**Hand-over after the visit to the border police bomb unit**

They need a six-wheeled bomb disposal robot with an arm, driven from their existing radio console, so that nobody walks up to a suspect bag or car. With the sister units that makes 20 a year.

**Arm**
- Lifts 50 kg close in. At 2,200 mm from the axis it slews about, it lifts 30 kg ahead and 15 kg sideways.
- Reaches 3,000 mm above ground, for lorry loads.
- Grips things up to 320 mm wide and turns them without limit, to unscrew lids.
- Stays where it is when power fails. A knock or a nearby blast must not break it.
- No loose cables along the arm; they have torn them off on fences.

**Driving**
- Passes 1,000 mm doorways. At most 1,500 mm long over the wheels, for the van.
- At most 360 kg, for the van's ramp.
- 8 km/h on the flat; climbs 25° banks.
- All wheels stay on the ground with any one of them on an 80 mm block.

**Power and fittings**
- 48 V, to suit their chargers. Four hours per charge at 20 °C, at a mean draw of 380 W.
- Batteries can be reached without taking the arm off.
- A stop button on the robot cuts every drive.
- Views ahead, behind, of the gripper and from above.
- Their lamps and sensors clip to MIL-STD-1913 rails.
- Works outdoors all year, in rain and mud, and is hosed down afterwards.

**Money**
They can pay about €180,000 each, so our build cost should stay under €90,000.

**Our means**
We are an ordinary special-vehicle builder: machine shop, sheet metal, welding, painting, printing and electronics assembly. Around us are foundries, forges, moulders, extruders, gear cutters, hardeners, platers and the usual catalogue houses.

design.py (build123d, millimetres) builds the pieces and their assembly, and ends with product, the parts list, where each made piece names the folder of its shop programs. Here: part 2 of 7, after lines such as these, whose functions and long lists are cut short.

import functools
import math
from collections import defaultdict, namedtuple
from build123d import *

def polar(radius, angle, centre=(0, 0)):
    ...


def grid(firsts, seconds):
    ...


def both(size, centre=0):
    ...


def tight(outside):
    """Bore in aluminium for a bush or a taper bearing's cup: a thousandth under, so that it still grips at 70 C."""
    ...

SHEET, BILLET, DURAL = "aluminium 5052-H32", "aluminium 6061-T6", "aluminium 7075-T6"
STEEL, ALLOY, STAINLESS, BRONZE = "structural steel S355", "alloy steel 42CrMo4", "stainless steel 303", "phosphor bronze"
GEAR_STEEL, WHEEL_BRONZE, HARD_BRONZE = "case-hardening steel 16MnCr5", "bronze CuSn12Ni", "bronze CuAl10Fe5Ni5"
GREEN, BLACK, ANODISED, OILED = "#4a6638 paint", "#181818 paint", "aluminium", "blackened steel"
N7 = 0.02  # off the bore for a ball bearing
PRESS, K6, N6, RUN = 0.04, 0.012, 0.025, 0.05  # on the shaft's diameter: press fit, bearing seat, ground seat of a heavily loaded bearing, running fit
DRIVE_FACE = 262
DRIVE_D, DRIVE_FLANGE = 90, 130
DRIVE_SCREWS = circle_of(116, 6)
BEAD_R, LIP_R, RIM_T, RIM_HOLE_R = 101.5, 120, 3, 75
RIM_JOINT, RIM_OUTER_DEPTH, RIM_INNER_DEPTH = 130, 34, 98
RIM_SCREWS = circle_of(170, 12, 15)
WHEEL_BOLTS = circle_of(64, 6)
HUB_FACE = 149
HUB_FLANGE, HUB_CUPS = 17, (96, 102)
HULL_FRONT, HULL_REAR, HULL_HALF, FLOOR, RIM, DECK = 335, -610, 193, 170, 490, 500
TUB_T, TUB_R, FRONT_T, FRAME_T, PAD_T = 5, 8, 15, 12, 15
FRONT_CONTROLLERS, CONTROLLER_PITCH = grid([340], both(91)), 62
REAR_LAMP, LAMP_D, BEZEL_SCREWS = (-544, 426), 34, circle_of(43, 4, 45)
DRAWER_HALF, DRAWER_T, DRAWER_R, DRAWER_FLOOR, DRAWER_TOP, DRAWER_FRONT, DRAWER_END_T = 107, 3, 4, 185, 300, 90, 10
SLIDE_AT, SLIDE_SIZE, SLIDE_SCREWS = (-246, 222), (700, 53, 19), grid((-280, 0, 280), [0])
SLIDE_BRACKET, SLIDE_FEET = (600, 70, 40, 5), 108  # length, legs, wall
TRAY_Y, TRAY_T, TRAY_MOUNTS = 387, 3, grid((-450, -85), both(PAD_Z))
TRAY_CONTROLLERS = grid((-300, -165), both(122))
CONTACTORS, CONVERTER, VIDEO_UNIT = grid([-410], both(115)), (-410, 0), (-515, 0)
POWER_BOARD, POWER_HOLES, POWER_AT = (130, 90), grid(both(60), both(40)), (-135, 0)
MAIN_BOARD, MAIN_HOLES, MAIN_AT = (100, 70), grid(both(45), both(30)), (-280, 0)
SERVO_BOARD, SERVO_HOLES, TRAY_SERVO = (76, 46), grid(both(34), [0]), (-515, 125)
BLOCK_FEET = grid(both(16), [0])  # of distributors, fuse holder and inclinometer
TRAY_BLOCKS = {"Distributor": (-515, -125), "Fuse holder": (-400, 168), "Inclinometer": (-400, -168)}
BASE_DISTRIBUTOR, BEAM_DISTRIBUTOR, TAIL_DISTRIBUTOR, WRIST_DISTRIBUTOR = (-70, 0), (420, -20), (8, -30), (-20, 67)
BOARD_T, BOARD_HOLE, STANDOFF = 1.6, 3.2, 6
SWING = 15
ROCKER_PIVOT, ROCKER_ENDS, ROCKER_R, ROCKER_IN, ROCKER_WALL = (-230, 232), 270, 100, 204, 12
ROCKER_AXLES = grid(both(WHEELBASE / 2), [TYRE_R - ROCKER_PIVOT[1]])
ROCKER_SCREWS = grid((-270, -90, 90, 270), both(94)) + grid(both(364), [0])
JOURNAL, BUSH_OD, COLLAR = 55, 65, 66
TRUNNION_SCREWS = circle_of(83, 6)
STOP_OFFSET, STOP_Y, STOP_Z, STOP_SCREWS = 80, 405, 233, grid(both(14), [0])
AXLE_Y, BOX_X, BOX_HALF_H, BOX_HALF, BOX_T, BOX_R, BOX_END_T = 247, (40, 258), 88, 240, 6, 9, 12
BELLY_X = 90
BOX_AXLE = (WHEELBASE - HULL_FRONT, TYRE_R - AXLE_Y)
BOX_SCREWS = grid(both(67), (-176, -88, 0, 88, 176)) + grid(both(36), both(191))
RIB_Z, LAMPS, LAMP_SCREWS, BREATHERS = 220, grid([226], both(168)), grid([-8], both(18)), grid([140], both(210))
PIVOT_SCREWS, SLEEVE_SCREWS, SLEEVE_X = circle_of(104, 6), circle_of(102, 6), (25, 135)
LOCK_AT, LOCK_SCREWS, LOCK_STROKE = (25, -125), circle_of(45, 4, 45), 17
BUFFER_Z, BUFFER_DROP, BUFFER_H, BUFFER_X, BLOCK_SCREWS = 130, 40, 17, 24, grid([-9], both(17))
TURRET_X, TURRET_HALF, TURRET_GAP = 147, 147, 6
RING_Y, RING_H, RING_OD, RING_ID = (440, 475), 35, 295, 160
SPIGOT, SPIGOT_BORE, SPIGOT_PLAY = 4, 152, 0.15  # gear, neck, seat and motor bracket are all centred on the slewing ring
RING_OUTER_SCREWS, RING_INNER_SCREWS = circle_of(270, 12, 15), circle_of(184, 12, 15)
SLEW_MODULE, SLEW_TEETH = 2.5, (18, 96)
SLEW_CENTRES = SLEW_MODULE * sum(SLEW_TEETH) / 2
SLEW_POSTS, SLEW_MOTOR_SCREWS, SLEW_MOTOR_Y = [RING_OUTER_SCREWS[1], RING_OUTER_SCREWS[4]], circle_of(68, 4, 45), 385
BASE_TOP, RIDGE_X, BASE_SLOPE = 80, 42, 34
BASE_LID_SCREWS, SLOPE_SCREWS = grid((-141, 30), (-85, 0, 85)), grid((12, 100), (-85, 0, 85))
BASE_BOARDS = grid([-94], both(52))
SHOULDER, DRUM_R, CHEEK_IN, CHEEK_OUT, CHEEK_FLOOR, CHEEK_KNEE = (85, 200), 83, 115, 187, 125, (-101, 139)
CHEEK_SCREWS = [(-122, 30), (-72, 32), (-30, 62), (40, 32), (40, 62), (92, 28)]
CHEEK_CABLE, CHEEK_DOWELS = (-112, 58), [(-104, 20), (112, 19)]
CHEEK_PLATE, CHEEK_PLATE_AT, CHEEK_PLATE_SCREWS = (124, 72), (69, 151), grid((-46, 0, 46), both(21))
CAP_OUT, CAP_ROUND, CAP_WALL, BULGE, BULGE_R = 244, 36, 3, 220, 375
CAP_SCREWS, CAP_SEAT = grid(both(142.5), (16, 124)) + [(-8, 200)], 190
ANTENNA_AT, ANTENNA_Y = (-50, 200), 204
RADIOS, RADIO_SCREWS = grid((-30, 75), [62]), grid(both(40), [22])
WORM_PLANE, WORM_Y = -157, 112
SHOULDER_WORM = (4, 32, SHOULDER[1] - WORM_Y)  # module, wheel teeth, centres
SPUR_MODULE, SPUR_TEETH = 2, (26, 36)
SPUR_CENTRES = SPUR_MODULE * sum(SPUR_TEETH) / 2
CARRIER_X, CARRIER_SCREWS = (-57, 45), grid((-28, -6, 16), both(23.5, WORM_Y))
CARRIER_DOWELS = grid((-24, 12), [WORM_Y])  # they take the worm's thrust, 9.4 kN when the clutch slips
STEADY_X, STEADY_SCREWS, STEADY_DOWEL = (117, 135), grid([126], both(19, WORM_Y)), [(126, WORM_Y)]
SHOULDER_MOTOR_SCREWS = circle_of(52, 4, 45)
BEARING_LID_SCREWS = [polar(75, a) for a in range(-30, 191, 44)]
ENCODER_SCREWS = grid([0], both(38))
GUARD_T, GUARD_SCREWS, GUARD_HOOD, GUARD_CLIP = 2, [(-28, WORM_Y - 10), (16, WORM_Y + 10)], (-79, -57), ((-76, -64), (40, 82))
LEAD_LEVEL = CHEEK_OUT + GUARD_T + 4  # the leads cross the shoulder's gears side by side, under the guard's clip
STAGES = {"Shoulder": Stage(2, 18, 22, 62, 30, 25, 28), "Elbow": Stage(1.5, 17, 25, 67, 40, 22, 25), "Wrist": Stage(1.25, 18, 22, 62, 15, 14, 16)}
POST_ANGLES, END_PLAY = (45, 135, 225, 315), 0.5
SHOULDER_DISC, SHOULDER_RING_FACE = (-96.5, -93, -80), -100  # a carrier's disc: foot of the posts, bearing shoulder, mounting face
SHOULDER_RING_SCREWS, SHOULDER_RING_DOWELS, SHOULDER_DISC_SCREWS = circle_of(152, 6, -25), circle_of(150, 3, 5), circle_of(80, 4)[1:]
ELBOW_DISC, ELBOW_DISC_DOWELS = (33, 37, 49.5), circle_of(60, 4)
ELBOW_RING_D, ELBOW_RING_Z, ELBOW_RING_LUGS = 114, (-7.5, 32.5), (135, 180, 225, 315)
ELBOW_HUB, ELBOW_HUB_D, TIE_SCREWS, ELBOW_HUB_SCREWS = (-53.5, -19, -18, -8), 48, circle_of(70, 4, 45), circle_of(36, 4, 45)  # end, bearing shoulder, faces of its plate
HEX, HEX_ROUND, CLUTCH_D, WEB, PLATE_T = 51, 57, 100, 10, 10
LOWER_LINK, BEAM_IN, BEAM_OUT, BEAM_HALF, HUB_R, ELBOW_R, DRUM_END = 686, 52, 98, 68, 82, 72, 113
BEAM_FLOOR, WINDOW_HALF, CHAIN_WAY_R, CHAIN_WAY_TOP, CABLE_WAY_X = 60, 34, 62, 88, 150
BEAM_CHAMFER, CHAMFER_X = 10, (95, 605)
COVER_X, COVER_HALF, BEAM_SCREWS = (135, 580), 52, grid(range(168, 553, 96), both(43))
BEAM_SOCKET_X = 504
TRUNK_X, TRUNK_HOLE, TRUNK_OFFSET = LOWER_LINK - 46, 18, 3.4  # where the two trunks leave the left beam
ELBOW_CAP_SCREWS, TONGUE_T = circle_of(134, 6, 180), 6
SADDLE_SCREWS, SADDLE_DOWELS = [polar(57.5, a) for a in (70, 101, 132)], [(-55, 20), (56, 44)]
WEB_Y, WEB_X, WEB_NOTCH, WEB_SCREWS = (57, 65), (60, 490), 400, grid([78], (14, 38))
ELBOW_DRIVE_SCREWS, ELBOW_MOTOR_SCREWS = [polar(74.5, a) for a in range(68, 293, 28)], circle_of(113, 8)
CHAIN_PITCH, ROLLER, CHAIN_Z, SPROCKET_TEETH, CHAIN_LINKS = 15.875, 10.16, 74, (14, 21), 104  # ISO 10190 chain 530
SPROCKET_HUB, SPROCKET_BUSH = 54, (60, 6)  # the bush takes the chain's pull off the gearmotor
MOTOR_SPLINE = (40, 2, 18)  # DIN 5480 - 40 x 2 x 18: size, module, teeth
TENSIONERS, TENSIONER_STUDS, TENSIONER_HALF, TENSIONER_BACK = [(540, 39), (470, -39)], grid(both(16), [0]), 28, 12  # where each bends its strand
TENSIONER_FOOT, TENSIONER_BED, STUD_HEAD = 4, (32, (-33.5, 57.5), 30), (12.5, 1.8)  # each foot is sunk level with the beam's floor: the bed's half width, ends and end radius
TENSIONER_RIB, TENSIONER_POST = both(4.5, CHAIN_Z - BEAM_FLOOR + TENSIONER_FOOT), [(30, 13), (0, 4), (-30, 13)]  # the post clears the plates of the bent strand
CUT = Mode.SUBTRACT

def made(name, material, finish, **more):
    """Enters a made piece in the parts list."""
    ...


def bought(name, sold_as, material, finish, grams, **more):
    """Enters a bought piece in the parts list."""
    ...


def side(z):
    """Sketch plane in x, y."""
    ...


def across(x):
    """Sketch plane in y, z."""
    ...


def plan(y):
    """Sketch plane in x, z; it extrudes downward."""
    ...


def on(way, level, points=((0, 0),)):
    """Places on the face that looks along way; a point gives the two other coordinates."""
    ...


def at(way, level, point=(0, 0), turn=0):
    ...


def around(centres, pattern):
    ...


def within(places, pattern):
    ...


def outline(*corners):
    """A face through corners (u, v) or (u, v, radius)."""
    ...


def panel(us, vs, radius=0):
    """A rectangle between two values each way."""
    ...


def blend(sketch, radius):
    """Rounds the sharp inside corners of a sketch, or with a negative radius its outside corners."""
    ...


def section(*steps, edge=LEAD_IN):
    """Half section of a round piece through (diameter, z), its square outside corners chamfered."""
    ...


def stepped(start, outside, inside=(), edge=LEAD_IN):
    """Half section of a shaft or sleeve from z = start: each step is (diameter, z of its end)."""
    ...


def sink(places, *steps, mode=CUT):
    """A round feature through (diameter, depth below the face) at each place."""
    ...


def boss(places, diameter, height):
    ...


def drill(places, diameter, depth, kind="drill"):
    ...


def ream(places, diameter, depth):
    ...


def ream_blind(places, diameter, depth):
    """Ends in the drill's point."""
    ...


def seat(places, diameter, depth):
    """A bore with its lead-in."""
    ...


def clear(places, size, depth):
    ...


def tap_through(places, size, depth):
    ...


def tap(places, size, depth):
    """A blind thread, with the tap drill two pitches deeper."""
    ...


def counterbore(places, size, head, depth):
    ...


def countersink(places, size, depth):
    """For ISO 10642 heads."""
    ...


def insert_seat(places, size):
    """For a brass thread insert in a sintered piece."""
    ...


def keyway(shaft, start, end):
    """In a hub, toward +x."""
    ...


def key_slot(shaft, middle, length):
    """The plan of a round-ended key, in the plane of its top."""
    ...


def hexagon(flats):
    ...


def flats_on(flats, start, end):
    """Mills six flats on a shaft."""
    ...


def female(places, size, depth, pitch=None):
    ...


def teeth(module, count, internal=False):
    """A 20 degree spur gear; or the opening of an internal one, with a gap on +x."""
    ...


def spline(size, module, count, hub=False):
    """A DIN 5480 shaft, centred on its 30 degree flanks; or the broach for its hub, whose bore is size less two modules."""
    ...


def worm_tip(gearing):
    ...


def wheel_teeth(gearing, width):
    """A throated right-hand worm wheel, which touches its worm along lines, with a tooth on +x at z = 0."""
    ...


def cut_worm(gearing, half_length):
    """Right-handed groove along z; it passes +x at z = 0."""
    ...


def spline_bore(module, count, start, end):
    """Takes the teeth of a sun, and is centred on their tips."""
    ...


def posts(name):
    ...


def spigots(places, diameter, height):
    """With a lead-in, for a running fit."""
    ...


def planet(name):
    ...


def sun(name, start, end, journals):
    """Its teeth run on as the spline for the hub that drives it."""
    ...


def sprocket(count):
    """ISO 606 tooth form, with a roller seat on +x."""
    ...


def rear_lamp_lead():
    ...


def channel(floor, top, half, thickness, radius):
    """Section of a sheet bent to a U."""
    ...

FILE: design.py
def bracket_back():
    return DRAWER_HALF + SLIDE_SIZE[2] + SLIDE_BRACKET[3]


def tray_unit_screws():
    return around(TRAY_CONTROLLERS + CONTACTORS + [CONVERTER, VIDEO_UNIT], grid(both(CONTROLLER_PITCH / 2), [0]))


@made("Electronics tray", SHEET, ANODISED)
def make_electronics_tray():
    with BuildPart() as tray:
        with BuildSketch(plan(TRAY_Y + TRAY_T)):
            add(panel((-565, -55), both(186), 6))
            for half in ((160, 200), (-200, -160)):
                add(panel((-352, -108), half, 6), mode=CUT)
            for half in ((179, 200), (-200, -179)):  # passes the rear lamps' screws
                add(panel(both(9, rear_lamp_lead()[0]), half, 3), mode=CUT)
        extrude(amount=TRAY_T)
        clear(on("-y", TRAY_Y, TRAY_MOUNTS), 5, TRAY_T)
        clear(on("-y", TRAY_Y, tray_unit_screws()), 6, TRAY_T)
        tap_through(on("-y", TRAY_Y, around([POWER_AT], POWER_HOLES) + around([MAIN_AT], MAIN_HOLES) + around([TRAY_SERVO], SERVO_HOLES)), 3, TRAY_T)
        tap_through(on("-y", TRAY_Y, around(TRAY_BLOCKS.values(), BLOCK_FEET)), 3, TRAY_T)
    return tray.part


def bare_board(size, holes):
    with BuildPart() as board:
        with BuildSketch():
            Rectangle(*size)
        extrude(amount=BOARD_T)
        drill(on("-z", 0, holes), BOARD_HOLE, BOARD_T)
    return board.part


@made("Power board", "FR4", "green plastic")
def make_power_board():
    return bare_board(POWER_BOARD, POWER_HOLES)


@made("Controller board", "FR4", "green plastic")
def make_controller_board():
    return bare_board(MAIN_BOARD, MAIN_HOLES)


@made("Servo board", "FR4", "green plastic")
def make_servo_board():
    return bare_board(SERVO_BOARD, SERVO_HOLES)


# ================================================================ suspension
def rocker_plugs():
    """Both rockers are one piece, so the front end has the rear one's plug too."""
    return [at(way, end * (ROCKER_ENDS + ROCKER_R), (0, STOP_Z + 2)) for way, end in (("-x", -1), ("+x", 1))]


@made("Rocker", BILLET, GREEN)
def make_rocker():
    floor = DRIVE_FACE - ROCKER_WALL
    with BuildPart() as rocker:
        with BuildSketch(side(ROCKER_IN)):
            SlotCenterToCenter(2 * ROCKER_ENDS, 2 * ROCKER_R)
        extrude(amount=DRIVE_FACE - ROCKER_IN)
        with BuildSketch(side(ROCKER_IN)) as rooms:
            SlotCenterToCenter(2 * ROCKER_ENDS, 2 * (ROCKER_R - ROCKER_WALL))
            Rectangle(90, 2 * ROCKER_R, mode=CUT)
            fillet(rooms.vertices().filter_by(lambda v: abs(v.X) < 50), 12)
        extrude(amount=floor - ROCKER_IN, mode=CUT)
        extrude(side(ROCKER_IN) * panel(both(50), both(14)), 32, mode=CUT)  # cable way
        drill(on("+z", DRIVE_FACE), 84, 8)
        seat(on("+z", DRIVE_FACE - 8), BUSH_OD, DRIVE_FACE - 8 - ROCKER_IN)
        seat(on("+z", DRIVE_FACE, ROCKER_AXLES), DRIVE_D, ROCKER_WALL)
        tap_through(on("+z", DRIVE_FACE, around(ROCKER_AXLES, DRIVE_SCREWS)), 6, ROCKER_WALL)
        tap(on("-z", ROCKER_IN, ROCKER_SCREWS), 5, 11)
        tap_through(rocker_plugs(), 22, ROCKER_WALL + 1)
    return rocker.part


@made("Rocker cover", SHEET, GREEN)
def make_rocker_cover():
    with BuildPart() as cover:
        with BuildSketch(side(ROCKER_IN)):
            SlotCenterToCenter(2 * ROCKER_ENDS, 2 * ROCKER_R)
            Circle(38, mode=CUT)
        extrude(amount=-3)
        clear(on("+z", ROCKER_IN, ROCKER_SCREWS), 5, 3)
    return cover.part


@made("Trunnion", ALLOY, OILED)
def make_trunnion():
    pad = HULL_HALF - TUB_T - PAD_T
    with BuildPart() as trunnion:
        revolve(stepped(pad - 12, [(98, pad), (COLLAR, 200.9), (JOURNAL - RUN, 257.1), (47.6, 260.3), (50, 271)], [(24, 240), (0, 271)]), Axis.Z)
        clear(on("+z", pad, TRUNNION_SCREWS), 8, 12)
        drill(on("+x", JOURNAL / 2, [(0, 229)]), 16, JOURNAL)  # cable way
    return trunnion.part


@made("Stop post", BILLET, GREEN, threads=female(on("+y", 24, [(0, STOP_Z)]), 10, 20))
def make_stop_post():
    with BuildPart() as post:
        revolve(stepped(HULL_HALF, [(54, 252)], edge=1.5), Axis.Z)
        drill(on("+y", 27, [(0, STOP_Z)]), 24, 3)
        drill(on("-y", -27, [(0, STOP_Z)]), 11, 31)
        tap_through(on("+y", 24, [(0, STOP_Z)]), 10, 20)
        tap(on("-z", HULL_HALF, STOP_SCREWS), 8, 18)
    return post.part


@made("Axle box shell", SHEET, GREEN)
def make_axle_box_shell():
    half = BOX_HALF - BOX_END_T
    with BuildPart() as shell:
        extrude(side(-half) * channel(*BOX_X, BOX_HALF_H, BOX_T, BOX_R), 2 * half)
        extrude(side(-half) * panel((BELLY_X, BOX_X[1]), (-BOX_HALF_H, 0)), 2 * half, mode=CUT)
        drill(on("-x", BOX_X[0]), 85.5, BOX_T)
        clear(on("-x", BOX_X[0], SLEEVE_SCREWS), 8, BOX_T)
        clear(on("+y", BOX_HALF_H, around(LAMPS, LAMP_SCREWS)), 6, BOX_T)
        drill(on("+y", BOX_HALF_H, around(LAMPS, [(-8, 0)])), 9, BOX_T)
        tap_through(on("+y", BOX_HALF_H, BREATHERS), 12, BOX_T)
    return shell.part


@made("Axle box belly", SHEET, GREEN)
def make_axle_box_belly():
    with BuildPart() as belly:
        extrude(plan(BOX_T - BOX_HALF_H) * panel((BELLY_X, BOX_X[1]), both(BOX_HALF - BOX_END_T)), BOX_T)
    return belly.part


@made("Axle box end", SHEET, GREEN)
def make_axle_box_end():
    with BuildPart() as end:
        extrude(side(0) * outline((BOX_X[1], -BOX_HALF_H), (BOX_X[1], BOX_HALF_H), (BOX_X[0], BOX_HALF_H, BOX_R + BOX_T), (BOX_X[0], -BOX_HALF_H, BOX_R + BOX_T)), BOX_END_T)
        drill(on("-z", 0, [BOX_AXLE]), DRIVE_D + 0.5, BOX_END_T)
        tap_through(on("-z", 0, around([BOX_AXLE], DRIVE_SCREWS)), 6, BOX_END_T)
    return end.part


@made("Axle box frame", SHEET, GREEN)
def make_axle_box_frame():
    with BuildPart() as frame:
        with BuildSketch(across(BOX_X[1])):
            Rectangle(2 * (BOX_HALF_H - BOX_T), 2 * (BOX_HALF - BOX_END_T))
            RectangleRounded(120, 370, 10, mode=CUT)
        extrude(amount=-8)
        tap_through(on("+x", BOX_X[1], BOX_SCREWS), 5, 8)
    return frame.part


@made("Axle box cover", SHEET, GREEN)
def make_axle_box_cover():
    with BuildPart() as cover:
        with BuildSketch(across(BOX_X[1])):
            RectangleRounded(152, 398, 10)
        extrude(amount=3)
        clear(on("-x", BOX_X[1], BOX_SCREWS), 5, 3)
    return cover.part


@made("Bumper rib", SHEET, GREEN)
def make_bumper_rib():
    with BuildPart() as rib:
        with BuildSketch(side(-3)):
            add(outline((0, -86), (30, -86, 22), (34, 30, 120), (8, 84), (0, 84)))
            for span, width in (((-72, -36), 17), ((-26, 2), 18), ((14, 46), 13)):
                add(panel((7, 7 + width), span, width / 2), mode=CUT)
        extrude(amount=6)
    return rib.part


@made("Lamp housing", BILLET, GREEN)
def make_lamp_housing():
    with BuildPart() as housing:
        extrude(across(-24) * outline((0, -26), (52, -26, 26), (52, 26, 26), (0, 26)), 48)
        seat(on("+x", 24, [(26, 0)]), LAMP_D, 18)
        tap(on("+x", 24, around([(26, 0)], BEZEL_SCREWS)), 3, 7)
        drill(on("+x", 24, [(26, 0)]), 24, 42)
        drill(on("-y", 0, [(-8, 0)]), 9, 20)
        tap(on("-y", 0, LAMP_SCREWS), 6, 13)
    return housing.part


@made("Drive spacer", BILLET, GREEN)
def make_drive_spacer():
    with BuildPart() as spacer:
        revolve(stepped(BOX_HALF - DRIVE_FACE, [(DRIVE_FLANGE, 0)], [(DRIVE_D, 0)]), Axis.Z)
        clear(on("+z", 0, DRIVE_SCREWS), 6, DRIVE_FACE - BOX_HALF)
    return spacer.part


@made("Axle pivot", ALLOY, OILED)
def make_axle_pivot():
    with BuildPart() as pivot:
        revolve(stepped(-5, [(50, 0), (128, 16), (COLLAR, SLEEVE_X[0] - 3.1), (JOURNAL - RUN, SLEEVE_X[1] + 3.1), (47.6, SLEEVE_X[1] + 6.3), (50, 152)], [(24, 152)]), Axis.Z)
        counterbore(on("+z", 16, PIVOT_SCREWS), 10, 9, 16)
    return pivot.part


@made("Pivot sleeve", BILLET, ANODISED)
def make_pivot_sleeve():
    wall = BOX_X[0] + BOX_T
    with BuildPart() as sleeve:
        revolve(stepped(SLEEVE_X[0], [(85, wall), (118, wall + 12), (85, SLEEVE_X[1])], [(BUSH_OD, SLEEVE_X[0] + 20), (60, SLEEVE_X[1] - 20), (BUSH_OD, SLEEVE_X[1])]), Axis.Z)
        clear(on("-z", wall, SLEEVE_SCREWS), 8, 12)
    return sleeve.part


@made("Axle yoke", STEEL, GREEN)
def make_axle_yoke():
    low = -BUFFER_DROP / math.cos(math.radians(SWING))
    tip = low + 150 * math.tan(math.radians(SWING))
    with BuildPart() as yoke:
        with BuildSketch(across(SLEEVE_X[0])):
            add(outline((low, 0), (tip, 150, 4), (50, 150, 10), (60, 80), (102, 0, 110), (60, -80), (50, -150, 10), (tip, -150, 4)))
            Circle(68)
            Circle(85.5 / 2, mode=CUT)
        extrude(amount=BOX_X[0] - SLEEVE_X[0])
        drill(on("+x", BOX_X[0], [LOCK_AT]), 20.5, 15)
        tap_through(on("+x", BOX_X[0], SLEEVE_SCREWS), 8, 15)
    return yoke.part


@made("Buffer block", BILLET, GREEN)
def make_buffer_block():
    with BuildPart() as block:
        extrude(plan(0) * panel((0, 37), both(25)), 18)
        tap_through(on("+y", 0, [(BUFFER_X, 0)]), 8, 18)
        counterbore(on("+x", 37, BLOCK_SCREWS), 6, 19, 37)
    return block.part


@made("Lock guide", ALLOY, OILED)
def make_lock_guide():
    with BuildPart() as guide:
        revolve(stepped(-70, [(58, -FRONT_T), (32, 22)], [(26, -66 + 4 + LOCK_STROKE), (20, 22)]), Axis.Z)
        tap(on("+z", -FRONT_T, LOCK_SCREWS), 5, 12)
        tap(on("-z", -70, LOCK_SCREWS), 5, 12)
    return guide.part


@made("Lock pin", STAINLESS, "stainless steel")
def make_lock_pin():
    with BuildPart() as pin:
        revolve(section((0, -66), (24.5, -66), (24.5, -62), (20 - RUN, -62), (20 - RUN, 19), (17, 22.5), (0, 22.5)), Axis.Z)
        tap(on("-z", -66), 8, 14)
    return pin.part


# ================================================================ wheels
@made("Hub housing", BILLET, GREEN)
def make_hub_housing():
    with BuildPart() as housing:
        revolve(section((DRIVE_FLANGE, 6), (DRIVE_FLANGE, HUB_FLANGE), (100, HUB_FLANGE), (100, 70), (78, 81), (78, 132), (tight(62), 132), (tight(62), HUB_CUPS[1]), (55, HUB_CUPS[1]),
                        (55, HUB_CUPS[0]), (tight(62), HUB_CUPS[0]), (tight(62), 64), (DRIVE_D, 64), (DRIVE_D, 6)), Axis.Z)
        clear(on("-z", 6, DRIVE_SCREWS), 6, HUB_FLANGE - 6)
    return housing.part


@made("Wheel hub", ALLOY, OILED)
def make_wheel_hub():
    with BuildPart() as hub:
        revolve(stepped(68, [(35, 76), (32.6, 79.2), (35 + N6, 120), (45, 135), (86, HUB_FACE), (40 - RUN, 153)], [(20, 106), (28, 153)]), Axis.Z)
        keyway(20, 68, 106)
        tap_through(on("+z", HUB_FACE, WHEEL_BOLTS), 10, 14)
    return hub.part


def rim_inside(depth):
    """The side of a rim half that lies on the mandrel: radius, height, bend radius."""
    return [(RIM_HOLE_R, RIM_T), (BEAD_R - RIM_T, RIM_T, 6), (BEAD_R - RIM_T, depth + RIM_T, 5 + RIM_T), (LIP_R - RIM_T, depth + RIM_T, 5), (LIP_R - RIM_T, depth + 9)]


def rim_half(depth):
    tyre_side = [(LIP_R, depth + 9), (LIP_R, depth, 5 + RIM_T), (BEAD_R, depth, 5), (BEAD_R, 0, 6 + RIM_T), (RIM_HOLE_R, 0)]  # bead seat of an 8 inch rim
    with BuildPart() as half:
        revolve(Plane.XZ * outline(*rim_inside(depth), *tyre_side), Axis.Z)
        clear(on("-z", 0, RIM_SCREWS), 6, RIM_T)
    return half.part


@made("Outer rim", SHEET, BLACK)
def make_outer_rim():
    return rim_half(RIM_OUTER_DEPTH)


@made("Inner rim", SHEET, BLACK)
def make_inner_rim():
    return rim_half(RIM_INNER_DEPTH)


@made("Rim nut ring", STEEL, BLACK)
def make_rim_nut_ring():
    with BuildPart() as ring:
        with BuildSketch():
            Circle(92)
            Circle(77, mode=CUT)
        extrude(amount=6)
        tap_through(on("-z", 0, RIM_SCREWS), 6, 6)
    return ring.part


@made("Wheel centre", BILLET, BLACK)
def make_wheel_centre():
    bed = RIM_JOINT + RIM_T
    with BuildPart() as centre:
        revolve(section((0, 154), (40, 154), (40, HUB_FACE), (92, HUB_FACE), (150, bed), (184, bed), (184, bed + 8), (156, bed + 8), (92, HUB_FACE + 12), (0, HUB_FACE + 12)), Axis.Z)
        with BuildSketch(side(bed)):
            with PolarLocations(0, len(RIM_SCREWS)):
                add(outline((48, -4.5, 5.2), (76, -11, 6), (76, 11, 6), (48, 4.5, 5.2)))
        extrude(amount=30, mode=CUT)
        clear(on("+z", HUB_FACE + 12, WHEEL_BOLTS), 10, 12)
        clear(on("-z", bed, RIM_SCREWS), 6, 8)
    return centre.part


# ================================================================ turret
@made("Ring seat", BILLET, ANODISED)
def make_ring_seat():
    with BuildPart() as ring:
        revolve(stepped(-SPIGOT, [(RING_OD + 8, RIM - RING_Y[1])], [(RING_OD + SPIGOT_PLAY, 0), (230, RIM - RING_Y[1])]), Axis.Z)
        clear(on("-z", 0, RING_OUTER_SCREWS), 10, RIM - RING_Y[1])
    return ring.part


@made("Turret neck", BILLET, ANODISED)
def make_turret_neck():
    height = DECK + TURRET_GAP - RING_Y[1]
    with BuildPart() as neck:
        revolve(stepped(-SPIGOT, [(RING_ID - SPIGOT_PLAY, 0), (200, height), (RING_ID - SPIGOT_PLAY, height + 2.5)], [(SPIGOT_BORE, height + 2.5)]), Axis.Z)
        clear(on("-z", 0, RING_INNER_SCREWS), 10, height)
    return neck.part


@made("Slewing gear", ALLOY, OILED)
def make_slewing_gear():
    with BuildPart() as gear:
        extrude(teeth(SLEW_MODULE, SLEW_TEETH[1]), 25)
        revolve(stepped(24, [(204, 31), (RING_ID - SPIGOT_PLAY, 31 + SPIGOT)]), Axis.Z)
        drill(on("-z", 0), SPIGOT_BORE, 31 + SPIGOT)
        clear(on("-z", 0, RING_INNER_SCREWS), 10, 31)
    return gear.part


def spur_gear(module, count, width, bore, hub=(0, 0)):
    with BuildPart() as gear:
        extrude(teeth(module, count), width)
        if hub[1]:
            boss(on("+z", width), *hub)
        seat(on("+z", width + hub[1]), bore, width + hub[1])
        seat(on("-z", 0), bore, width)
        keyway(bore, 0, width + hub[1])
    return gear.part


@made("Slewing pinion", GEAR_STEEL, OILED)
def make_slewing_pinion():
    return spur_gear(SLEW_MODULE, SLEW_TEETH[0], 29, 20)


@made("Slewing bracket", BILLET, ANODISED)
def make_slewing_bracket():
    motor, top = (0, SLEW_CENTRES), SLEW_MOTOR_Y + 12
    with BuildPart() as bracket:
        extrude(plan(top) * outline((-121, 80, 10), (121, 80, 10), (121, 116, 10), (36, 183, 15), (-36, 183, 15), (-121, 116, 10)), 12)
        boss(on("+y", top, grid(both(100), [100])), 34, RING_Y[0] + 2 * SPIGOT - top)
        sink(on("+y", RING_Y[0] + 2 * SPIGOT), (RING_OD, 0), (RING_OD, 2 * SPIGOT))
        clear(on("-y", SLEW_MOTOR_Y, SLEW_POSTS), 10, RING_Y[0] - SLEW_MOTOR_Y)
        seat(on("-y", SLEW_MOTOR_Y, [motor]), 50, 12)
        clear(on("-y", SLEW_MOTOR_Y, around([motor], SLEW_MOTOR_SCREWS)), 6, 12)
    return bracket.part


def slope_place():
    """On the ridge of the turret base, x down the slope."""
    return Pos(RIDGE_X, BASE_TOP) * Rot(0, 0, -BASE_SLOPE)


@made("Turret base", BILLET, GREEN)
def make_turret_base():
    toe = BASE_TOP - (TURRET_HALF - RIDGE_X) * math.tan(math.radians(BASE_SLOPE))
    with BuildPart() as base:
        extrude(side(-CHEEK_IN) * outline((-TURRET_HALF, TURRET_GAP), (TURRET_HALF, TURRET_GAP), (TURRET_HALF, toe), (RIDGE_X, BASE_TOP), (-TURRET_HALF, BASE_TOP)), 2 * CHEEK_IN)
        extrude(plan(BASE_TOP) * panel((-135, 14), both(97), 10), BASE_TOP - 20, mode=CUT)
        seat(on("-y", TURRET_GAP), RING_ID, 3)
        drill(on("-y", TURRET_GAP, [(-14, 0)]), 50, 14)
        tap_through(on("-y", TURRET_GAP, [p for p in RING_INNER_SCREWS if p[0] < 0]), 10, 14)
        tap(on("-y", TURRET_GAP, [p for p in RING_INNER_SCREWS if p[0] > 0]), 10, 16)
        for way, z in (("+z", CHEEK_IN), ("-z", -CHEEK_IN)):
            tap_through(on(way, z, CHEEK_SCREWS[:3]), 8, 18)
            tap(on(way, z, CHEEK_SCREWS[3:]), 8, 18)
            drill(on(way, z, [CHEEK_CABLE]), 24, 18)
            ream_blind(on(way, z, CHEEK_DOWELS), 8, 11)
        tap(on("+y", BASE_TOP, BASE_LID_SCREWS), 4, 9.5)
        tap(within([slope_place()], on("+y", 0, SLOPE_SCREWS)), 4, 9.5)
        tap(on("+y", 20, around(BASE_BOARDS, SERVO_HOLES) + around([BASE_DISTRIBUTOR], BLOCK_FEET)), 3, 6)
    return base.part


@made("Base lid", SHEET, GREEN)
def make_base_lid():
    with BuildPart() as lid:
        extrude(plan(BASE_TOP + 2) * panel((-TURRET_HALF, RIDGE_X - 0.5), both(CHEEK_IN - 1), 2), 2)
        clear(on("-y", BASE_TOP, BASE_LID_SCREWS), 4, 2)
    return lid.part


@made("Slope plate", SHEET, GREEN)
def make_slope_plate():
    with BuildPart() as plate:
        extrude(plan(2) * panel((0.5, 122), both(CHEEK_IN - 1), 2), 2)
        clear(on("-y", 0, SLOPE_SCREWS), 4, 2)
    return plate.part


def cheek_slope():
    """Angle of the cheek's back, which runs from its knee tangent to the drum."""
    run, rise = SHOULDER[0] - CHEEK_KNEE[0], SHOULDER[1] - CHEEK_KNEE[1]
    return math.degrees(math.atan2(rise, run) + math.asin(DRUM_R / math.hypot(run, rise)))


def cheek_outline():
    touch = polar(DRUM_R, 90 + cheek_slope(), SHOULDER)
    chin = (TURRET_HALF, SHOULDER[1] - math.sqrt(DRUM_R**2 - (TURRET_HALF - SHOULDER[0]) ** 2))
    with BuildSketch() as sheet:
        with BuildLine():
            Polyline(touch, CHEEK_KNEE, (-TURRET_HALF, CHEEK_KNEE[1]), (-TURRET_HALF, TURRET_GAP), (TURRET_HALF, TURRET_GAP), chin)
            ThreePointArc(chin, polar(DRUM_R, 45, SHOULDER), touch)
        make_face()
        blend(sheet, 10)
    return sheet.face()


def cheek_blank(hand):
    """What both cheeks share; hand is 1 on the right."""
    way = "+z" if hand > 0 else "-z"
    extrude(side(hand * CHEEK_IN) * cheek_outline(), hand * (CHEEK_OUT - CHEEK_IN), dir=(0, 0, 1))
    extrude(side(hand * CHEEK_FLOOR) * panel((-138, -96), (13, 130), 7.5), hand * 70, mode=CUT)
    countersink(on(way, hand * CHEEK_FLOOR, CHEEK_SCREWS), 8, CHEEK_FLOOR - CHEEK_IN)
    drill(on(way, hand * CHEEK_FLOOR, [CHEEK_CABLE]), 24, CHEEK_FLOOR - CHEEK_IN)
    ream(on(way, hand * CHEEK_FLOOR, CHEEK_DOWELS), 8, CHEEK_FLOOR - CHEEK_IN)
    tap(on(way, hand * CHEEK_OUT, CAP_SCREWS), 4, 9)
    screws = around([(CHEEK_PLATE_AT[0], hand * CHEEK_PLATE_AT[1])], CHEEK_PLATE_SCREWS)
    tap_through(on("+x", TURRET_HALF, screws) + on("-x", -TURRET_HALF, screws), 4, 12)


@made("Left cheek", BILLET, GREEN)
def make_left_cheek():
    with BuildPart() as cheek:
        cheek_blank(-1)
        with BuildSketch(side(-CHEEK_FLOOR)) as room:  # gear case
            add(outline((-88, 13), (136, 13), (136, 144), (85, 200), (20, 175), (-56, 175), (-88, 145)))
            with Locations(SHOULDER):
                Circle(70)
            blend(room, -7.5)
        extrude(amount=-70, mode=CUT)
        extrude(side(-CHEEK_FLOOR) * panel((-84, -57), both(32, WORM_Y), 7.5), 7, mode=CUT)
        seat(on("+z", -CHEEK_IN, [SHOULDER]), 138, 10)
        screws, dowels = (on("+z", -CHEEK_IN, around([SHOULDER], pattern)) for pattern in (SHOULDER_RING_SCREWS, SHOULDER_RING_DOWELS))
        tap(screws[:4], 5, 11)
        tap_through(screws[4:], 5, 10)
        ream_blind(dowels[:2], 8, 11)
        ream(dowels[2:] + on("+z", -CHEEK_IN, STEADY_DOWEL), 8, 10)
        tap_through(on("-z", -CHEEK_FLOOR, CARRIER_SCREWS), 8, 10)
        ream(on("-z", -CHEEK_FLOOR, CARRIER_DOWELS), 10, 10)
        tap_through(on("-z", -CHEEK_FLOOR, STEADY_SCREWS), 6, 10)
        tap(on("-z", -CHEEK_OUT, around([SHOULDER], BEARING_LID_SCREWS)), 5, 12)
    return cheek.part


@made("Right cheek", BILLET, GREEN)
def make_right_cheek():
    with BuildPart() as cheek:
        cheek_blank(1)
        extrude(side(CHEEK_FLOOR) * outline((-88, 13, 7.5), (136, 13, 7.5), (136, 125, 7.5), (35, 122, 10), (-5, 175, 10), (-56, 175, 10), (-88, 145, 10)), 70, mode=CUT)
        drill(on("-z", CHEEK_IN, [SHOULDER]), 138, 57)
        seat(on("-z", CHEEK_IN + 57, [SHOULDER]), 125 - N7, 13)
        drill(on("+z", CHEEK_OUT, [SHOULDER]), 118, 3)
        tap_through(on("+z", CHEEK_FLOOR, around(RADIOS, RADIO_SCREWS)), 4, 10)
    return cheek.part


@made("Cheek plate", SHEET, GREEN)
def make_cheek_plate():
    with BuildPart() as plate:
        with BuildSketch():
            RectangleRounded(*CHEEK_PLATE, 3)
        extrude(amount=3)
        clear(on("-z", 0, CHEEK_PLATE_SCREWS), 4, 3)
    return plate.part


def cap_body(inset):
    """The shoulder cap's bulged skirt and dome, or with an inset the room inside."""
    back = Plane((*CHEEK_KNEE, 0), x_dir=(*polar(1, cheek_slope() + 90), 0), z_dir=(*polar(1, cheek_slope()), 0))
    end, drum, crest = TURRET_HALF - 3 * inset, DRUM_R - inset, BULGE + 1 - inset
    with BuildPart() as body:
        extrude(back.offset(-250) * outline((-300, CHEEK_OUT), (-0.5 - inset, CHEEK_OUT), (-0.5 - inset, crest, 24 - inset), (-300, crest)), 520)
        extrude(side(CHEEK_OUT) * panel((-TURRET_HALF, -20), (0, CHEEK_KNEE[1] - 0.5 - inset)), 40)
        extrude(side(CHEEK_OUT) * outline((-end, TURRET_GAP + inset), (end, TURRET_GAP + inset), (end, 170), *[polar(r, 90 + cheek_slope(), SHOULDER) for r in (30, 120)], (-end, 290)), 40, mode=Mode.INTERSECT)
        with BuildSketch(plan(300)):
            with Locations((0, BULGE - BULGE_R)):
                Circle(BULGE_R - inset)
        extrude(amount=300, mode=Mode.INTERSECT)
        dome = Plane.XZ * outline((0, CHEEK_OUT), (drum, CHEEK_OUT), (drum, CAP_OUT - inset, CAP_ROUND), (0, CAP_OUT - inset))
        add(Solid.revolve(dome, 360, Axis.Z).moved(Pos(*SHOULDER)))
    return body.part


def shoulder_cap(hand):
    skin, antenna = cap_body(0), [(ANTENNA_AT[0], hand * ANTENNA_AT[1])]
    with BuildPart() as room:
        add(cap_body(CAP_WALL))
        drill(on("-z", CHEEK_OUT, CAP_SCREWS), 14, 60)
    with BuildPart() as cap:
        add(skin)
        add(room.part, mode=CUT)
        boss(on("-y", ANTENNA_Y, [ANTENNA_AT]), 24, 38)
        counterbore(on("+z", CAP_OUT, CAP_SCREWS), 4, CAP_OUT - CAP_SEAT, CAP_OUT - CHEEK_OUT)
        if hand < 0:
            mirror(about=Plane.XY, mode=Mode.REPLACE)
        insert_seat(on("+y", ANTENNA_Y, antenna), 12)
        drill(on("+y", ANTENNA_Y, antenna), 13, 38)
    return cap.part


@made("Right cap", "PA12", GREEN)
def make_right_cap():
    return shoulder_cap(1)


@made("Left cap", "PA12", GREEN)
def make_left_cap():
    return shoulder_cap(-1)


# ---------------------------------------------------------------- shoulder drive
@made("Worm carrier", DURAL, ANODISED)
def make_worm_carrier():
    worm, motor = [(WORM_Y, WORM_PLANE)], [(WORM_Y - SPUR_CENTRES, WORM_PLANE)]
    rear, front = CARRIER_X
    with BuildPart() as carrier:
        extrude(side(-CHEEK_FLOOR) * outline((rear, 20), (rear + 12, 20), (rear + 12, 82), (front, 82), (front, 142), (rear, 142)), CHEEK_FLOOR - CHEEK_OUT)
        drill(on("+x", front, worm), 34, front - rear)
        for face in (on("+x", front, worm), on("-x", rear, worm)):
            seat(face, tight(52), 16.25)
            drill(face, 44, 18.5)
        ream(on("+z", -CHEEK_FLOOR, CARRIER_DOWELS), 10, 16)
        seat(on("-x", rear, motor), 40, 12)
        countersink(on("-x", rear, around(motor, SHOULDER_MOTOR_SCREWS)), 5, 12)
        clear(on("-z", -CHEEK_OUT, CARRIER_SCREWS), 8, CHEEK_OUT - CHEEK_FLOOR)
        tap(on("-z", -CHEEK_OUT, GUARD_SCREWS), 4, 9.5)
    return carrier.part


@made("Worm steady", DURAL, ANODISED)
def make_worm_steady():
    with BuildPart() as steady:
        extrude(side(-CHEEK_FLOOR) * panel(STEADY_X, both(25, WORM_Y)), -50)
        seat(on("-x", STEADY_X[0], [(WORM_Y, WORM_PLANE)]), 26 - PRESS, STEADY_X[1] - STEADY_X[0])
        clear(on("+z", -CHEEK_FLOOR, STEADY_SCREWS), 6, 50)
        ream_blind(on("+z", -CHEEK_FLOOR, STEADY_DOWEL), 8, 11)
    return steady.part


@made("Shoulder worm", GEAR_STEEL, "steel")
def make_shoulder_worm(threaded=True):
    with BuildPart() as worm:
        revolve(stepped(-171.5, [(20, -163.2), (18.4, -161), (25 + K6, -40), (33, -27), (worm_tip(SHOULDER_WORM), 27), (20 - RUN / 2, 49)]), Axis.Z)
        extrude(key_slot(25, -152, 16), -7, mode=CUT)
        if threaded:
            cut_worm(SHOULDER_WORM, 27)
    return worm.part


@made("Shoulder pinion", GEAR_STEEL, OILED)
def make_shoulder_pinion():
    return spur_gear(SPUR_MODULE, SPUR_TEETH[0], 18, 20)


@made("Shoulder spur gear", GEAR_STEEL, OILED)
def make_shoulder_spur_gear():
    return spur_gear(SPUR_MODULE, SPUR_TEETH[1], 18, 25, hub=(36, 2))

def wheel_name(gearing, bronze):
    module, count, centres = gearing
    return f"throated worm wheel, {bronze}, module {module}, {count} teeth, for a single-start right-hand ZA worm at {centres} centres, finish-bored"


def worm_wheel(gearing, width, bore, recess, web):
    with BuildPart() as wheel:
        wheel_teeth(gearing, width)
        drill(on("+z", width / 2) + on("-z", -width / 2), recess, width / 2 - web)
        seat(on("+z", web) + on("-z", -web), bore, web)
    return wheel.part


@bought("Shoulder worm wheel", wheel_name(SHOULDER_WORM, WHEEL_BRONZE), WHEEL_BRONZE, "bronze", 2670)
def make_shoulder_worm_wheel():
    return worm_wheel(SHOULDER_WORM, 36, HEX_ROUND, CLUTCH_D + 2, WEB)


@made("Clutch plate", ALLOY, "steel")
def make_clutch_plate():
    with BuildPart() as plate:
        revolve(stepped(0, [(CLUTCH_D, PLATE_T)]), Axis.Z)
        extrude(hexagon(HEX), PLATE_T, mode=CUT)
    return plate.part


@made("Shoulder clutch hub", ALLOY, "steel")
def make_shoulder_clutch_hub():
    stage = STAGES["Shoulder"]
    nose = SHOULDER_DISC[0] - stage.width - 2 * END_PLAY - WORM_PLANE  # keeps the planets on their posts
    with BuildPart() as hub:
        revolve(stepped(-39.5, [(50, -25), (47.6, -21.8), (50, -19), (HEX_ROUND - RUN, WEB), (CLUTCH_D, WEB + PLATE_T), (56, nose)]), Axis.Z)
        flats_on(HEX - 0.1, -19, 1 - WEB)
        spline_bore(stage.module, stage.sun, -39.5, nose)
    return hub.part


@made("Shoulder shaft", GEAR_STEEL, "steel")
def make_shoulder_shaft():
    disc = SHOULDER_DISC[0] - WORM_PLANE
    blank = sun("Shoulder", -41, disc, stepped(-69, [(30 + K6, disc + 9)]))
    with BuildPart() as shaft:
        add(blank)
        seat(on("+z", disc + 9) + on("-z", -69), 20, disc + 78)  # cable way
    return shaft.part


@made("Shoulder planet", GEAR_STEEL, "steel")
def make_shoulder_planet():
    return planet("Shoulder")


@made("Shoulder ring gear", ALLOY, GREEN)
def make_shoulder_ring_gear():  # its flange is the drum's left ring
    stage, (foot, shoulder, face) = STAGES["Shoulder"], SHOULDER_DISC
    start = foot - END_PLAY - stage.width
    with BuildPart() as ring:
        revolve(stepped(start, [(138 - SPIGOT_PLAY, -CHEEK_IN), (2 * HUB_R, SHOULDER_RING_FACE), (140, face)], [(stage.module * (stage.ring - 2), shoulder), (130 - N7, face)]), Axis.Z)
        extrude(side(start) * teeth(stage.module, stage.ring, internal=True), shoulder - start, mode=CUT)
        counterbore(on("+z", SHOULDER_RING_FACE, SHOULDER_RING_SCREWS), 5, 8, CHEEK_IN + SHOULDER_RING_FACE)
        ream(on("-z", -CHEEK_IN, SHOULDER_RING_DOWELS), 8, CHEEK_IN + SHOULDER_RING_FACE)
    return ring.part


@made("Shoulder planet carrier", ALLOY, OILED)
def make_shoulder_planet_carrier():
    stage, (foot, shoulder, face) = STAGES["Shoulder"], SHOULDER_DISC
    with BuildPart() as carrier:
        revolve(stepped(foot, [(110, shoulder), (105 + K6, face), (40 - RUN, face + 4)], [(47 - N7, foot + 9), (42, foot + 10.5), (30, face + 4)]), Axis.Z)
        spigots(on("-z", foot, posts("Shoulder")), stage.post, stage.width + END_PLAY)
        counterbore(on("-z", foot, SHOULDER_DISC_SCREWS), 10, 10.5, face - foot)
        ream_blind(on("+z", face, posts("Shoulder")), 12, 11)
    return carrier.part


@made("Felt ring", "felt", "grey felt")
def make_felt_ring():
    with BuildPart() as ring:
        revolve(stepped(0, [(2 * HUB_R - 2, 2.5)], [(143, 2.5)], edge=0), Axis.Z)
    return ring.part


@made("Bearing lid", BILLET, ANODISED)
def make_bearing_lid():
    face = -CHEEK_OUT - WORM_PLANE
    with BuildPart() as lid:
        revolve(stepped(-60, [(88, -46), (132, face - 6), (159, face), (140 - RUN, face + 5)], [(48, -54.3), (55 - N7, -41), (108, face + 5)]), Axis.Z)  # leaves the shaft 0.3 of end play
        clear(on("+z", face, BEARING_LID_SCREWS), 5, 6)
        tap(on("-z", -60, ENCODER_SCREWS), 3, 7)
    return lid.part


@made("Shoulder guard", "PA12", "black plastic")
def make_shoulder_guard():  # lies over the spur gears and the worm, and keeps the leads off their teeth
    line, room, (xs, ys), face = [(WORM_Y, WORM_PLANE)], SPUR_MODULE * (SPUR_TEETH[1] + 4), GUARD_CLIP, -CHEEK_OUT - GUARD_T
    low, high, inside = WORM_Y - 16, WORM_Y + 16, -LEAD_LEVEL - 3
    with BuildPart() as guard:
        with BuildSketch(side(-CHEEK_OUT)):
            add(outline((-92, 11, 3), (-47, 11, 3), (-47, low, 4), (30, low, 4), (30, 80, 3), (130, 80, 3), (130, high, 3), (-47, high, 4), (-47, 150, 3), (-80, 150, 3), (-92, 138, 3)))
            with Locations(SHOULDER):
                Circle(80, mode=CUT)
        extrude(amount=-GUARD_T)
        boss(on("+x", GUARD_HOOD[0] - GUARD_T, line), room + 2 * GUARD_T, GUARD_HOOD[1] - GUARD_HOOD[0] + 2 * GUARD_T)
        drill(on("-x", GUARD_HOOD[0], line), room, GUARD_HOOD[1] - GUARD_HOOD[0])
        split(bisect_by=side(-CHEEK_OUT), keep=Keep.BOTTOM)
        clip = outline((ys[1], face), (ys[1], inside - GUARD_T, 4), (ys[0], inside - GUARD_T, 2), (ys[0], face - 3), (ys[0] + GUARD_T, face - 2),
                       (ys[0] + GUARD_T, inside), (ys[1] - 3, inside, 2), (ys[1] - 3, face))
        extrude(across(xs[0]) * clip, xs[1] - xs[0])
        clear(on("+z", -CHEEK_OUT, GUARD_SCREWS), 4, GUARD_T)
    return guard.part


# ================================================================ lower link
def beam_blank(hand, way_start):
    """What both beams share; hand is 1 on the right."""
    way, elbow = "+z" if hand > 0 else "-z", [(LOWER_LINK, 0)]
    with BuildSketch() as sheet:
        add(panel((0, LOWER_LINK), both(BEAM_HALF)))
        Circle(HUB_R)
        with Locations(*elbow):
            Circle(ELBOW_R)
        fillet(sheet.vertices().filter_by(lambda v: abs(abs(v.Y) - BEAM_HALF) < 0.01), 12)
    extrude(side(hand * BEAM_IN) * sheet.face(), hand * (BEAM_OUT - BEAM_IN), dir=(0, 0, 1))
    for edge in both(BEAM_HALF + 15):
        low, high = (panel((CHAMFER_X[0] - r + 15, CHAMFER_X[1] + r - 15), both(r, edge), r) for r in (14, 16 + BEAM_CHAMFER))
        loft([side(hand * (BEAM_OUT - BEAM_CHAMFER - 1)) * low, side(hand * (BEAM_OUT + 1)) * high], ruled=True, mode=CUT)
    extrude(side(hand * BEAM_FLOOR) * panel((way_start - WINDOW_HALF, LOWER_LINK), both(WINDOW_HALF), 12), hand * 40, mode=CUT)
    extrude(side(hand * BEAM_FLOOR) * panel((way_start - CHAIN_WAY_R, LOWER_LINK + CHAIN_WAY_R), both(CHAIN_WAY_R), CHAIN_WAY_R), hand * (CHAIN_WAY_TOP - BEAM_FLOOR), mode=CUT)
    drill(on(way, hand * BEAM_OUT, elbow), 2 * CHAIN_WAY_R + 1, BEAM_OUT - BEAM_FLOOR)
    extrude(side(hand * BEAM_IN) * panel((WEB_X[0] + 20, WEB_X[1] + 5), (WEB_Y[0] - 0.1, WEB_Y[1] + 0.1), 4.1), hand * 4, mode=CUT)
    tap_through(on(way, hand * BEAM_OUT, BEAM_SCREWS), 5, BEAM_OUT - CHAIN_WAY_TOP)
    tap(on(way, hand * BEAM_OUT, around(elbow, ELBOW_CAP_SCREWS[2:5])), 4, 10)
    tap_through(on(way, hand * BEAM_OUT, around(elbow, ELBOW_CAP_SCREWS[1::4])), 4, BEAM_OUT - CHAIN_WAY_TOP)


def tensioner_studs():
    return around([(x, 0) for x, _ in TENSIONERS], TENSIONER_STUDS)


@made("Right beam", BILLET, GREEN)
def make_right_beam():
    elbow, pad, (half, (near, far), radius) = [(LOWER_LINK, 0)], ELBOW_DISC[2], TENSIONER_BED
    bed = outline((-half, near, 7.5), (half, near, 7.5), (half, far, radius), (-half, far, radius))
    with BuildPart() as beam:
        beam_blank(1, 0)
        seat(on("+z", BEAM_OUT), 132, BEAM_OUT - BEAM_FLOOR)
        seat(on("+z", BEAM_FLOOR), tight(SPROCKET_BUSH[0]), SPROCKET_BUSH[1])
        boss(on("-z", BEAM_IN, elbow), 88, BEAM_IN - pad)
        seat(on("-z", pad, elbow), 40, BEAM_FLOOR - pad)
        ream(on("-z", pad, around(elbow, ELBOW_DISC_DOWELS)), 12, BEAM_FLOOR - pad)
        countersink(on("+z", BEAM_FLOOR, around(elbow, posts("Elbow"))), 8, BEAM_FLOOR - pad)
        for x, y in TENSIONERS:
            extrude(at("+z", BEAM_FLOOR, (x, 0), 0 if y > 0 else 180) * bed, -TENSIONER_FOOT, mode=CUT)
        sink(on("-z", BEAM_IN, tensioner_studs()), (STUD_HEAD[0] + 0.5, 0), (STUD_HEAD[0] + 0.5, STUD_HEAD[1]))
        ream(on("-z", BEAM_IN, tensioner_studs()), 8, BEAM_FLOOR - TENSIONER_FOOT - BEAM_IN)
        ream(on("-z", BEAM_IN, SADDLE_DOWELS), 12, BEAM_FLOOR - BEAM_IN)
        clear(on("+z", BEAM_FLOOR, SADDLE_SCREWS), 10, BEAM_FLOOR - BEAM_IN)
        tap(on("+z", BEAM_OUT, ELBOW_DRIVE_SCREWS), 6, 14)
    return beam.part


@made("Left beam", BILLET, GREEN)
def make_left_beam():
    elbow, pad, face = [(LOWER_LINK, 0)], -ELBOW_DISC[2], SHOULDER_DISC[2]
    with BuildPart() as beam:
        beam_blank(-1, CABLE_WAY_X)
        drill(on("-z", -BEAM_OUT), 142, BEAM_OUT + face + 1)  # room for the ring gear
        boss(on("-z", face + 1), 96, 1)
        extrude(side(-BEAM_FLOOR) * panel((0, CABLE_WAY_X), both(12)), -40, mode=CUT)
        extrude(side(-BEAM_OUT) * panel((40, CABLE_WAY_X), both(WINDOW_HALF), 10), TONGUE_T + 0.5, mode=CUT)
        seat(on("-z", face), 40, -BEAM_FLOOR - face)
        boss(on("+z", -BEAM_IN, elbow), 60, BEAM_IN + pad)
        seat(on("+z", pad, elbow), ELBOW_HUB_D, pad - ELBOW_HUB[0])
        drill(on("-z", -BEAM_FLOOR, elbow), 21, BEAM_FLOOR + ELBOW_HUB[0])
        countersink(on("-z", -BEAM_FLOOR, around(elbow, ELBOW_HUB_SCREWS)), 6, BEAM_FLOOR + ELBOW_HUB[0])
        drill(on("-z", -BEAM_FLOOR, [(TRUNK_X, 0)]), TRUNK_HOLE, BEAM_FLOOR - BEAM_IN)  # passes the trunks' plugs
        counterbore(on("-z", face + 1, SADDLE_SCREWS), 10, -BEAM_FLOOR - face - 1, -BEAM_IN - face - 1)
        tap(on("-z", face, SHOULDER_DISC_SCREWS), 10, 21)
        ream_blind(on("-z", face, posts("Shoulder")), 12, 11)
        ream_blind(on("+z", -BEAM_IN, SADDLE_DOWELS), 12, 9)
        tap_through(on("-z", -BEAM_FLOOR, around(elbow, ENCODER_SCREWS)), 3, BEAM_FLOOR - BEAM_IN)
        tap(on("-z", -BEAM_FLOOR, around([BEAM_DISTRIBUTOR], BLOCK_FEET)), 3, 5)
    return beam.part


def beam_cover(hand):
    """Raised between two arcs; its ends lie flush in the beam's window."""
    with BuildSketch() as raised:
        add(panel((100, LOWER_LINK), both(COVER_HALF)))
        Circle(COVER_X[0], mode=CUT)
        with Locations((LOWER_LINK, 0)):
            Circle(LOWER_LINK - COVER_X[1], mode=CUT)
        blend(raised, -4)
    with BuildSketch() as tongue:
        add(panel((0, LOWER_LINK), both(WINDOW_HALF - 0.2)))
        Circle(HUB_R + 0.2 if hand > 0 else 71, mode=CUT)
        with Locations((LOWER_LINK, 0)):
            Circle(CHAIN_WAY_R, mode=CUT)
    extrude(side(hand * BEAM_OUT) * raised.face(), hand * 3, dir=(0, 0, 1))
    extrude(side(hand * BEAM_OUT) * tongue.face(), -hand * TONGUE_T, dir=(0, 0, 1))
    tap_through(on("+z" if hand > 0 else "-z", hand * BEAM_OUT, around([(LOWER_LINK, 0)], ELBOW_CAP_SCREWS[:1])), 4, TONGUE_T)
    clear(on("+z", hand * BEAM_OUT + 3, BEAM_SCREWS), 5, 6)


@made("Right beam cover", BILLET, GREEN)
def make_right_beam_cover():
    with BuildPart() as cover:
        beam_cover(1)
    return cover.part


def beam_sockets():
    return [(BEAM_SOCKET_X + 18, -14), (BEAM_SOCKET_X - 14, 10)]


@made("Left beam cover", BILLET, GREEN)
def make_left_beam_cover():
    with BuildPart() as cover:
        beam_cover(-1)
        extrude(side(-BEAM_OUT - 3) * panel(both(38, BEAM_SOCKET_X), both(32), 5), -6)
        tap_through(on("-z", -BEAM_OUT - 9, beam_sockets()), 12, 12)
    return cover.part


@made("Elbow cap", SHEET, GREEN)
def make_elbow_cap():
    with BuildPart() as cap:
        with BuildSketch():
            Circle(ELBOW_R)
        extrude(amount=4)
        clear(on("-z", 0, ELBOW_CAP_SCREWS), 4, 4)
    return cap.part


@made("Saddle", BILLET, GREEN)
def make_saddle():
    with BuildPart() as saddle:
        with BuildSketch(side(-BEAM_IN)):
            with BuildLine():
                heel = polar(HUB_R, 176)
                step = (WEB_X[0] - 10, math.sqrt(HUB_R**2 - (WEB_X[0] - 10) ** 2))
                Polyline(heel, (-74, 2), (92, 40), (92, WEB_Y[0]), (step[0], WEB_Y[0]), step)
                ThreePointArc(step, (0, HUB_R), heel)
            make_face()
        extrude(amount=2 * BEAM_IN)
        tap(on("+z", BEAM_IN, SADDLE_SCREWS) + on("-z", -BEAM_IN, SADDLE_SCREWS), 10, 25)
        ream_blind(on("+z", BEAM_IN, SADDLE_DOWELS) + on("-z", -BEAM_IN, SADDLE_DOWELS), 12, 13)
        tap(on("+y", WEB_Y[0], WEB_SCREWS + [(x, -z) for x, z in WEB_SCREWS]), 6, 11)
    return saddle.part


@made("Link web", SHEET, GREEN)
def make_link_web():
    tongue = BEAM_IN + 3.8
    with BuildPart() as web:
        with BuildSketch(plan(4)):
            add(outline((WEB_X[0] - 9.5, 0.3), (WEB_NOTCH, 0.3), (WEB_NOTCH + 4, 42, 44), (WEB_X[1], BEAM_IN - 2), (WEB_X[1], tongue),
                        (WEB_X[0] + 25, tongue), (WEB_X[0] + 25, BEAM_IN - 0.2), (WEB_X[0] - 9.5, BEAM_IN - 0.2)))
        extrude(amount=WEB_Y[1] - WEB_Y[0])
        clear(on("+y", 4, WEB_SCREWS), 6, 8)
    return web.part


@made("Elbow drive housing", DURAL, GREEN)
def make_elbow_drive_housing():
    with BuildPart() as housing:
        revolve(stepped(BEAM_OUT - 3, [(132 - RUN, BEAM_OUT), (2 * HUB_R, DRUM_END), (134, 168), (103, 172), (100 + K6, 186)], [(124, 152), (91, 186)]), Axis.Z)
        counterbore(on("+z", DRUM_END, ELBOW_DRIVE_SCREWS), 6, 7, DRUM_END - BEAM_OUT)
        counterbore(on("+z", 168, ELBOW_MOTOR_SCREWS), 5, 6, 16)
    return housing.part


@made("Drive sprocket", ALLOY, OILED)
def make_drive_sprocket():
    end = BEAM_FLOOR - SPROCKET_BUSH[1] + 0.3 - CHAIN_Z
    with BuildPart() as wheel:
        extrude(side(-4.5) * sprocket(SPROCKET_TEETH[0]), 9)
        revolve(stepped(end, [(SPROCKET_HUB - RUN, 24)]), Axis.Z)
        seat(on("+z", 24) + on("-z", end), MOTOR_SPLINE[0] - 2 * MOTOR_SPLINE[1], 24 - end)
        extrude(side(end) * spline(*MOTOR_SPLINE, hub=True), 24 - end, mode=CUT)  # DIN 5480 - N 40 x 2 x 18
    return wheel.part


@made("Sprocket bush", BRONZE, "bronze")
def make_sprocket_bush():
    outside, length = SPROCKET_BUSH
    with BuildPart() as bush:
        revolve(stepped(-length, [(outside, 0)], [(SPROCKET_HUB + RUN, 0)], edge=0.3), Axis.Z)
    return bush.part


@made("Elbow sprocket", ALLOY, OILED)
def make_elbow_sprocket():  # runs on a bearing of its own, so that the sun takes only torque
    stage, end = STAGES["Elbow"], BEAM_OUT - END_PLAY - CHAIN_Z
    with BuildPart() as wheel:
        extrude(side(-4.5) * sprocket(SPROCKET_TEETH[1]), 9)
        revolve(stepped(-10, [(86, 15), (46, end)]), Axis.Z)
        seat(on("-z", -10), 72 - N7, 17)
        drill(on("-z", 7), 62, 2)
        spline_bore(stage.module, stage.sun, 9, end)
    return wheel.part


@made("Chain tensioner", ALLOY, OILED)
def make_chain_tensioner():  # the rollers run on its rib; the pair takes up 10 mm of chain
    half, back = TENSIONER_HALF, TENSIONER_BACK
    with BuildPart() as shoe:
        extrude(outline((-half, -54, 4), (half, -54, 4), (half, back, half - 1), (-half, back, half - 1)), TENSIONER_RIB[1])
        extrude(side(TENSIONER_FOOT) * outline((-30, -60), (30, -60), (30, 8), (0, -1.5, 35), (-30, 8)), TENSIONER_RIB[1], mode=CUT)
        extrude(side(TENSIONER_FOOT) * outline((-30, -60), (30, -60), *TENSIONER_POST), TENSIONER_RIB[0] - TENSIONER_FOOT, mode=CUT)
        for x, _ in TENSIONER_STUDS:
            extrude(panel(both(4.5, x), (-50, -15), 4.5), TENSIONER_FOOT, mode=CUT)
    return shoe.part


@made("Elbow shaft", GEAR_STEEL, "steel")
def make_elbow_shaft():  # its tail turns the encoder
    return sun("Elbow", ELBOW_RING_Z[0], BEAM_OUT - END_PLAY, stepped(-BEAM_FLOOR - 9, [(20 - RUN / 2, 0)]))


@made("Elbow planet", GEAR_STEEL, "steel")
def make_elbow_planet():
    return planet("Elbow")


def lugged_ring(play=0):
    """The outline by which the elbow's ring gear turns the forearm."""
    with BuildSketch() as sheet:
        Circle(ELBOW_RING_D / 2 - play)
        with Locations(*[polar(ELBOW_RING_D / 2, angle) for angle in ELBOW_RING_LUGS]):
            Circle(8 - play)
        blend(sheet, 6 + play)
    return sheet.face()


@made("Elbow ring gear", ALLOY, "steel")
def make_elbow_ring_gear():
    stage, (start, end), lugged = STAGES["Elbow"], ELBOW_RING_Z, lugged_ring(RUN)
    with BuildPart() as ring:
        extrude(lugged, end, dir=(0, 0, 1))
        spigots(on("-z", 0), ELBOW_RING_D - RUN, -start)
        seat(on("+z", end) + on("-z", start), stage.module * (stage.ring - 2), end - start)
        extrude(side(start) * teeth(stage.module, stage.ring, internal=True), end - start, mode=CUT)
    return ring.part


@made("Elbow planet carrier", ALLOY, OILED)
def make_elbow_planet_carrier():  # stands still on the right beam; with the elbow hub it ties the beams together
    foot, shoulder, face = ELBOW_DISC
    with BuildPart() as carrier:
        revolve(stepped(foot, [(87, shoulder), (80 + K6, face), (40 - RUN, CHAIN_Z - 10), (35 + K6, CHAIN_Z + 7)], [(29.5, CHAIN_Z + 7)]), Axis.Z)
        spigots(on("-z", foot, posts("Elbow")), STAGES["Elbow"].post, foot - ELBOW_HUB[3] + 3)
        tap(on("-z", ELBOW_HUB[3] - 3, TIE_SCREWS), 6, 11)
        tap(on("+z", face, posts("Elbow")), 8, 12)
        ream(on("+z", face, ELBOW_DISC_DOWELS), 12, face - foot)
    return carrier.part


@made("Elbow hub", ALLOY, OILED)
def make_elbow_hub():
    end, shoulder, back, front = ELBOW_HUB
    with BuildPart() as hub:
        revolve(stepped(end, [(ELBOW_HUB_D - RUN, shoulder - 12), (50 + K6, shoulder), (55, back), (92, front)], [(21, front - 17), (26 - PRESS, front)]), Axis.Z)
        seat(on("+z", front, posts("Elbow")), STAGES["Elbow"].post, 3)
        countersink(on("-z", back, TIE_SCREWS), 6, front - 3 - back)
        tap(on("-z", end, ELBOW_HUB_SCREWS), 6, 12)
    return hub.part
